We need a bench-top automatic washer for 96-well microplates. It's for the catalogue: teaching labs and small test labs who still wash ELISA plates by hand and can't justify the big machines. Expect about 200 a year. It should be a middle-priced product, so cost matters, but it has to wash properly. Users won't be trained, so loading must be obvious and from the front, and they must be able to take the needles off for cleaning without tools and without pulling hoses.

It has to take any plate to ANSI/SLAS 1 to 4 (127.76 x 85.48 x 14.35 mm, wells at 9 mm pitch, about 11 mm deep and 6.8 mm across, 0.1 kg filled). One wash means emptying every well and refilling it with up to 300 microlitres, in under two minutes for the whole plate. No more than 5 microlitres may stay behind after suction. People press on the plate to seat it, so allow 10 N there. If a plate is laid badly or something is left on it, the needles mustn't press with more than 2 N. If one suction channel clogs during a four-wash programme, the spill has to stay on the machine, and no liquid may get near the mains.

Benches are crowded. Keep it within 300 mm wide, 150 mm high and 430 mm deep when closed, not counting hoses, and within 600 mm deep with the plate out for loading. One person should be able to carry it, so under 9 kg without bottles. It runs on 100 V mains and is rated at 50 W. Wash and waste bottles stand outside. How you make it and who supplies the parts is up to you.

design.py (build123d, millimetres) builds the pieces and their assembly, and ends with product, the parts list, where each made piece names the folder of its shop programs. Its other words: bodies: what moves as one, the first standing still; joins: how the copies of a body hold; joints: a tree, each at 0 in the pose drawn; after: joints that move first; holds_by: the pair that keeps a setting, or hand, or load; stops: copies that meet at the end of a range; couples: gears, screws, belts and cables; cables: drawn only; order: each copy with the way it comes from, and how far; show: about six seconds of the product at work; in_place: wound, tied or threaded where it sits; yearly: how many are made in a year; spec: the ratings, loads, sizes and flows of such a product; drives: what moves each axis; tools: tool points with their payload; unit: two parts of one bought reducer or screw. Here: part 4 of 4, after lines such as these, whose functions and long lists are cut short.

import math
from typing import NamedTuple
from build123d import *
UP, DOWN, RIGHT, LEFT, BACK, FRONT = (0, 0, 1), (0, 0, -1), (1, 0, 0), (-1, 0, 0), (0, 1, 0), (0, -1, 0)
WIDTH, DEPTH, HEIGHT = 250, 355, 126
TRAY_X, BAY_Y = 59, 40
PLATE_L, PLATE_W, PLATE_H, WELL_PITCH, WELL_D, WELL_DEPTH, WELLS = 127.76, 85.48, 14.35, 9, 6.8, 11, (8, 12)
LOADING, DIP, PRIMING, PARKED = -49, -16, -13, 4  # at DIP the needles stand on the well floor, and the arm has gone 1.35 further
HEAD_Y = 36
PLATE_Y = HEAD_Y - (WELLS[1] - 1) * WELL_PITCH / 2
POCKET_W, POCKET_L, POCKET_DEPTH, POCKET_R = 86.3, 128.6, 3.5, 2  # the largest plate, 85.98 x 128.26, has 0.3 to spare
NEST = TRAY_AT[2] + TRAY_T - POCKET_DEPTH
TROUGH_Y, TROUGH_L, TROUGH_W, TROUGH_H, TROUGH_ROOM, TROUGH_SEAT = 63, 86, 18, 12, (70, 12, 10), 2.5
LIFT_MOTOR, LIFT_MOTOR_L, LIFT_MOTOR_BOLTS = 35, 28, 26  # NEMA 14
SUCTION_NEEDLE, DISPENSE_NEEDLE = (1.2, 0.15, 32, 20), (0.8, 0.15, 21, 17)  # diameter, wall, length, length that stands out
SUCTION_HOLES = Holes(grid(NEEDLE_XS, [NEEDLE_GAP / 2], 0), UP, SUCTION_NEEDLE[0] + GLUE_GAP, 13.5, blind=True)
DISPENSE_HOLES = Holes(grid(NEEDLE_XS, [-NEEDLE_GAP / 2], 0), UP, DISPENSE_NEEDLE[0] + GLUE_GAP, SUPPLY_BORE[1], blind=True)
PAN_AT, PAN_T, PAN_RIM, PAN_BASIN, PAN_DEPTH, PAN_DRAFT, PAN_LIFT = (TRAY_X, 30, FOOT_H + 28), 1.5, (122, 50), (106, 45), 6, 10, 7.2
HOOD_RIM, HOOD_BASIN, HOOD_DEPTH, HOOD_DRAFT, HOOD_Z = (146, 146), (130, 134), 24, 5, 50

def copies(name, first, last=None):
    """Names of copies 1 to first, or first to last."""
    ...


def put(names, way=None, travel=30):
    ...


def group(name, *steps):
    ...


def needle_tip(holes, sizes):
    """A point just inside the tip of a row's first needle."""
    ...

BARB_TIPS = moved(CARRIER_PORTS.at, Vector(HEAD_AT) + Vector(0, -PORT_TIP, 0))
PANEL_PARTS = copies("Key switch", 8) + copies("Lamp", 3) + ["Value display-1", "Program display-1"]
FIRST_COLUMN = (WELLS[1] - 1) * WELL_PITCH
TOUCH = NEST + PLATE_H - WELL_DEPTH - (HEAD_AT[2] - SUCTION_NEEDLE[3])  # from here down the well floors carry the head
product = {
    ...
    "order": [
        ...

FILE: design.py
        group("rear panel",
              put("Rear panel-1"), put(copies("Panel nut", 2), FRONT), put(["Mains inlet-1", "Float socket-1", "Earth stud-2", "Filter port-1", *copies("Hose fitting", 3)], BACK),
              put(copies("Inlet screw", 2), BACK), put(copies("Inlet nut", 2) + copies("Fitting nut", 4) + ["Port nut-1"], FRONT), put(copies("Inlet receptacle", 3), FRONT, 10), put("Inlet boot-1", FRONT, 40),
              *[put(name, FRONT) for name in ("Earth terminal-3", "Lock washer-2", "Earth nut-2", "Earth terminal-4", "Earth terminal-5", "Lock washer-3", "Earth nut-3")]),
        put("@rear panel", BACK, 50), put(copies("Rear screw", 4), BACK), {"put": copies("Cable tie", 4), "in_place": "tied"},
        group("cover",
              put("Cover-1"), put(copies("Panel standoff", 6), UP), put("Earth stud-3", LEFT), put("Earth terminal-6", RIGHT), put("Lock washer-4", RIGHT), put("Earth nut-4", RIGHT),
              group("panel board", put("Panel board-1"), put(PANEL_PARTS, UP), put("Ribbon plug-2", DOWN)),
              put("@panel board", DOWN, 100), put(copies("Panel board screw", 6), DOWN), put("Filter film-1", UP), put("Overlay-1", UP), put("Badge-1", FRONT), put("Vent hood-1", LEFT)),
        put("@cover", UP, 130), put("Cover screw-1", LEFT), put("Cover screw-2", RIGHT), put(copies("Cover screw", 3, 4), BACK), put("Air filter-1", BACK),
        {"put": ["Drip pan-1"], "path": [[0, 0, PAN_LIFT], [0, -150, 0]]},
        # The plate is really laid in from above, with the tray run out to the loading place
        {"put": ["Microplate-1"], "path": [[0, 0, POCKET_DEPTH], [0, -140, 0]]},
        group("shield", put("Shield-1"), put(copies("Magnet", 2) + copies("Shield pin", 2), DOWN), put(copies("Magnet", 3, 5), BACK)),
        put("@shield", UP, 100),
    ],
    "show": [
        {"move": {"tray": LOADING, "head": PARKED}, "seconds": 0.7},
        {"move": {"tray": HEAD_Y - TROUGH_Y}, "seconds": 0.3},
        {"move": {"head": PRIMING}, "seconds": 0.7},
        {"move": {"head": 0}, "seconds": 0.5},
        {"move": {"tray": FIRST_COLUMN}, "seconds": 1.3},
        *[step for column in range(2) for step in (
            {"move": {"head": TOUCH}, "seconds": 0.75},
            {"move": {"head": DIP, "float": TOUCH - DIP}, "seconds": 0.1},
            {"move": {"head": TOUCH, "float": 0}, "seconds": 0.1},
            {"move": {"head": 0}, "seconds": 0.75},
            {"move": {"tray": FIRST_COLUMN - (column + 1) * WELL_PITCH}, "seconds": 0.2})],
        {"move": {"tray": 0}, "seconds": 0.9},
    ],
    "spec": {
        "size": [WIDTH + PAN_T + HOOD_DEPTH, None, HEIGHT],
        "grams": 7500,
        "volts": 100,
        "watts": 50,
        "mates": [["Motor bracket-1", "NEMA 17"], ["Lift stand-1", f"holes {LIFT_MOTOR_BOLTS}"]],
        "loads": [{"on": "Tray-1", "newtons": 10, "way": DOWN, "at": (TRAY_X, PLATE_Y, NEST)}],  # a hand that seats the plate
        # Both flows really run on through hoses to the rear fittings, the first by way of the pinch valve and its pump
        "flows": [
            {"of": "water", "bar": 1, "in": Vector(BARB_TIPS[1]) + Vector(FRONT), "out": needle_tip(DISPENSE_HOLES, DISPENSE_NEEDLE), "bore": 0.5},
            {"of": "water", "bar": 0.4, "in": needle_tip(SUCTION_HOLES, SUCTION_NEEDLE), "out": Vector(BARB_TIPS[0]) + Vector(FRONT), "bore": 0.8},
        ],
    },
}
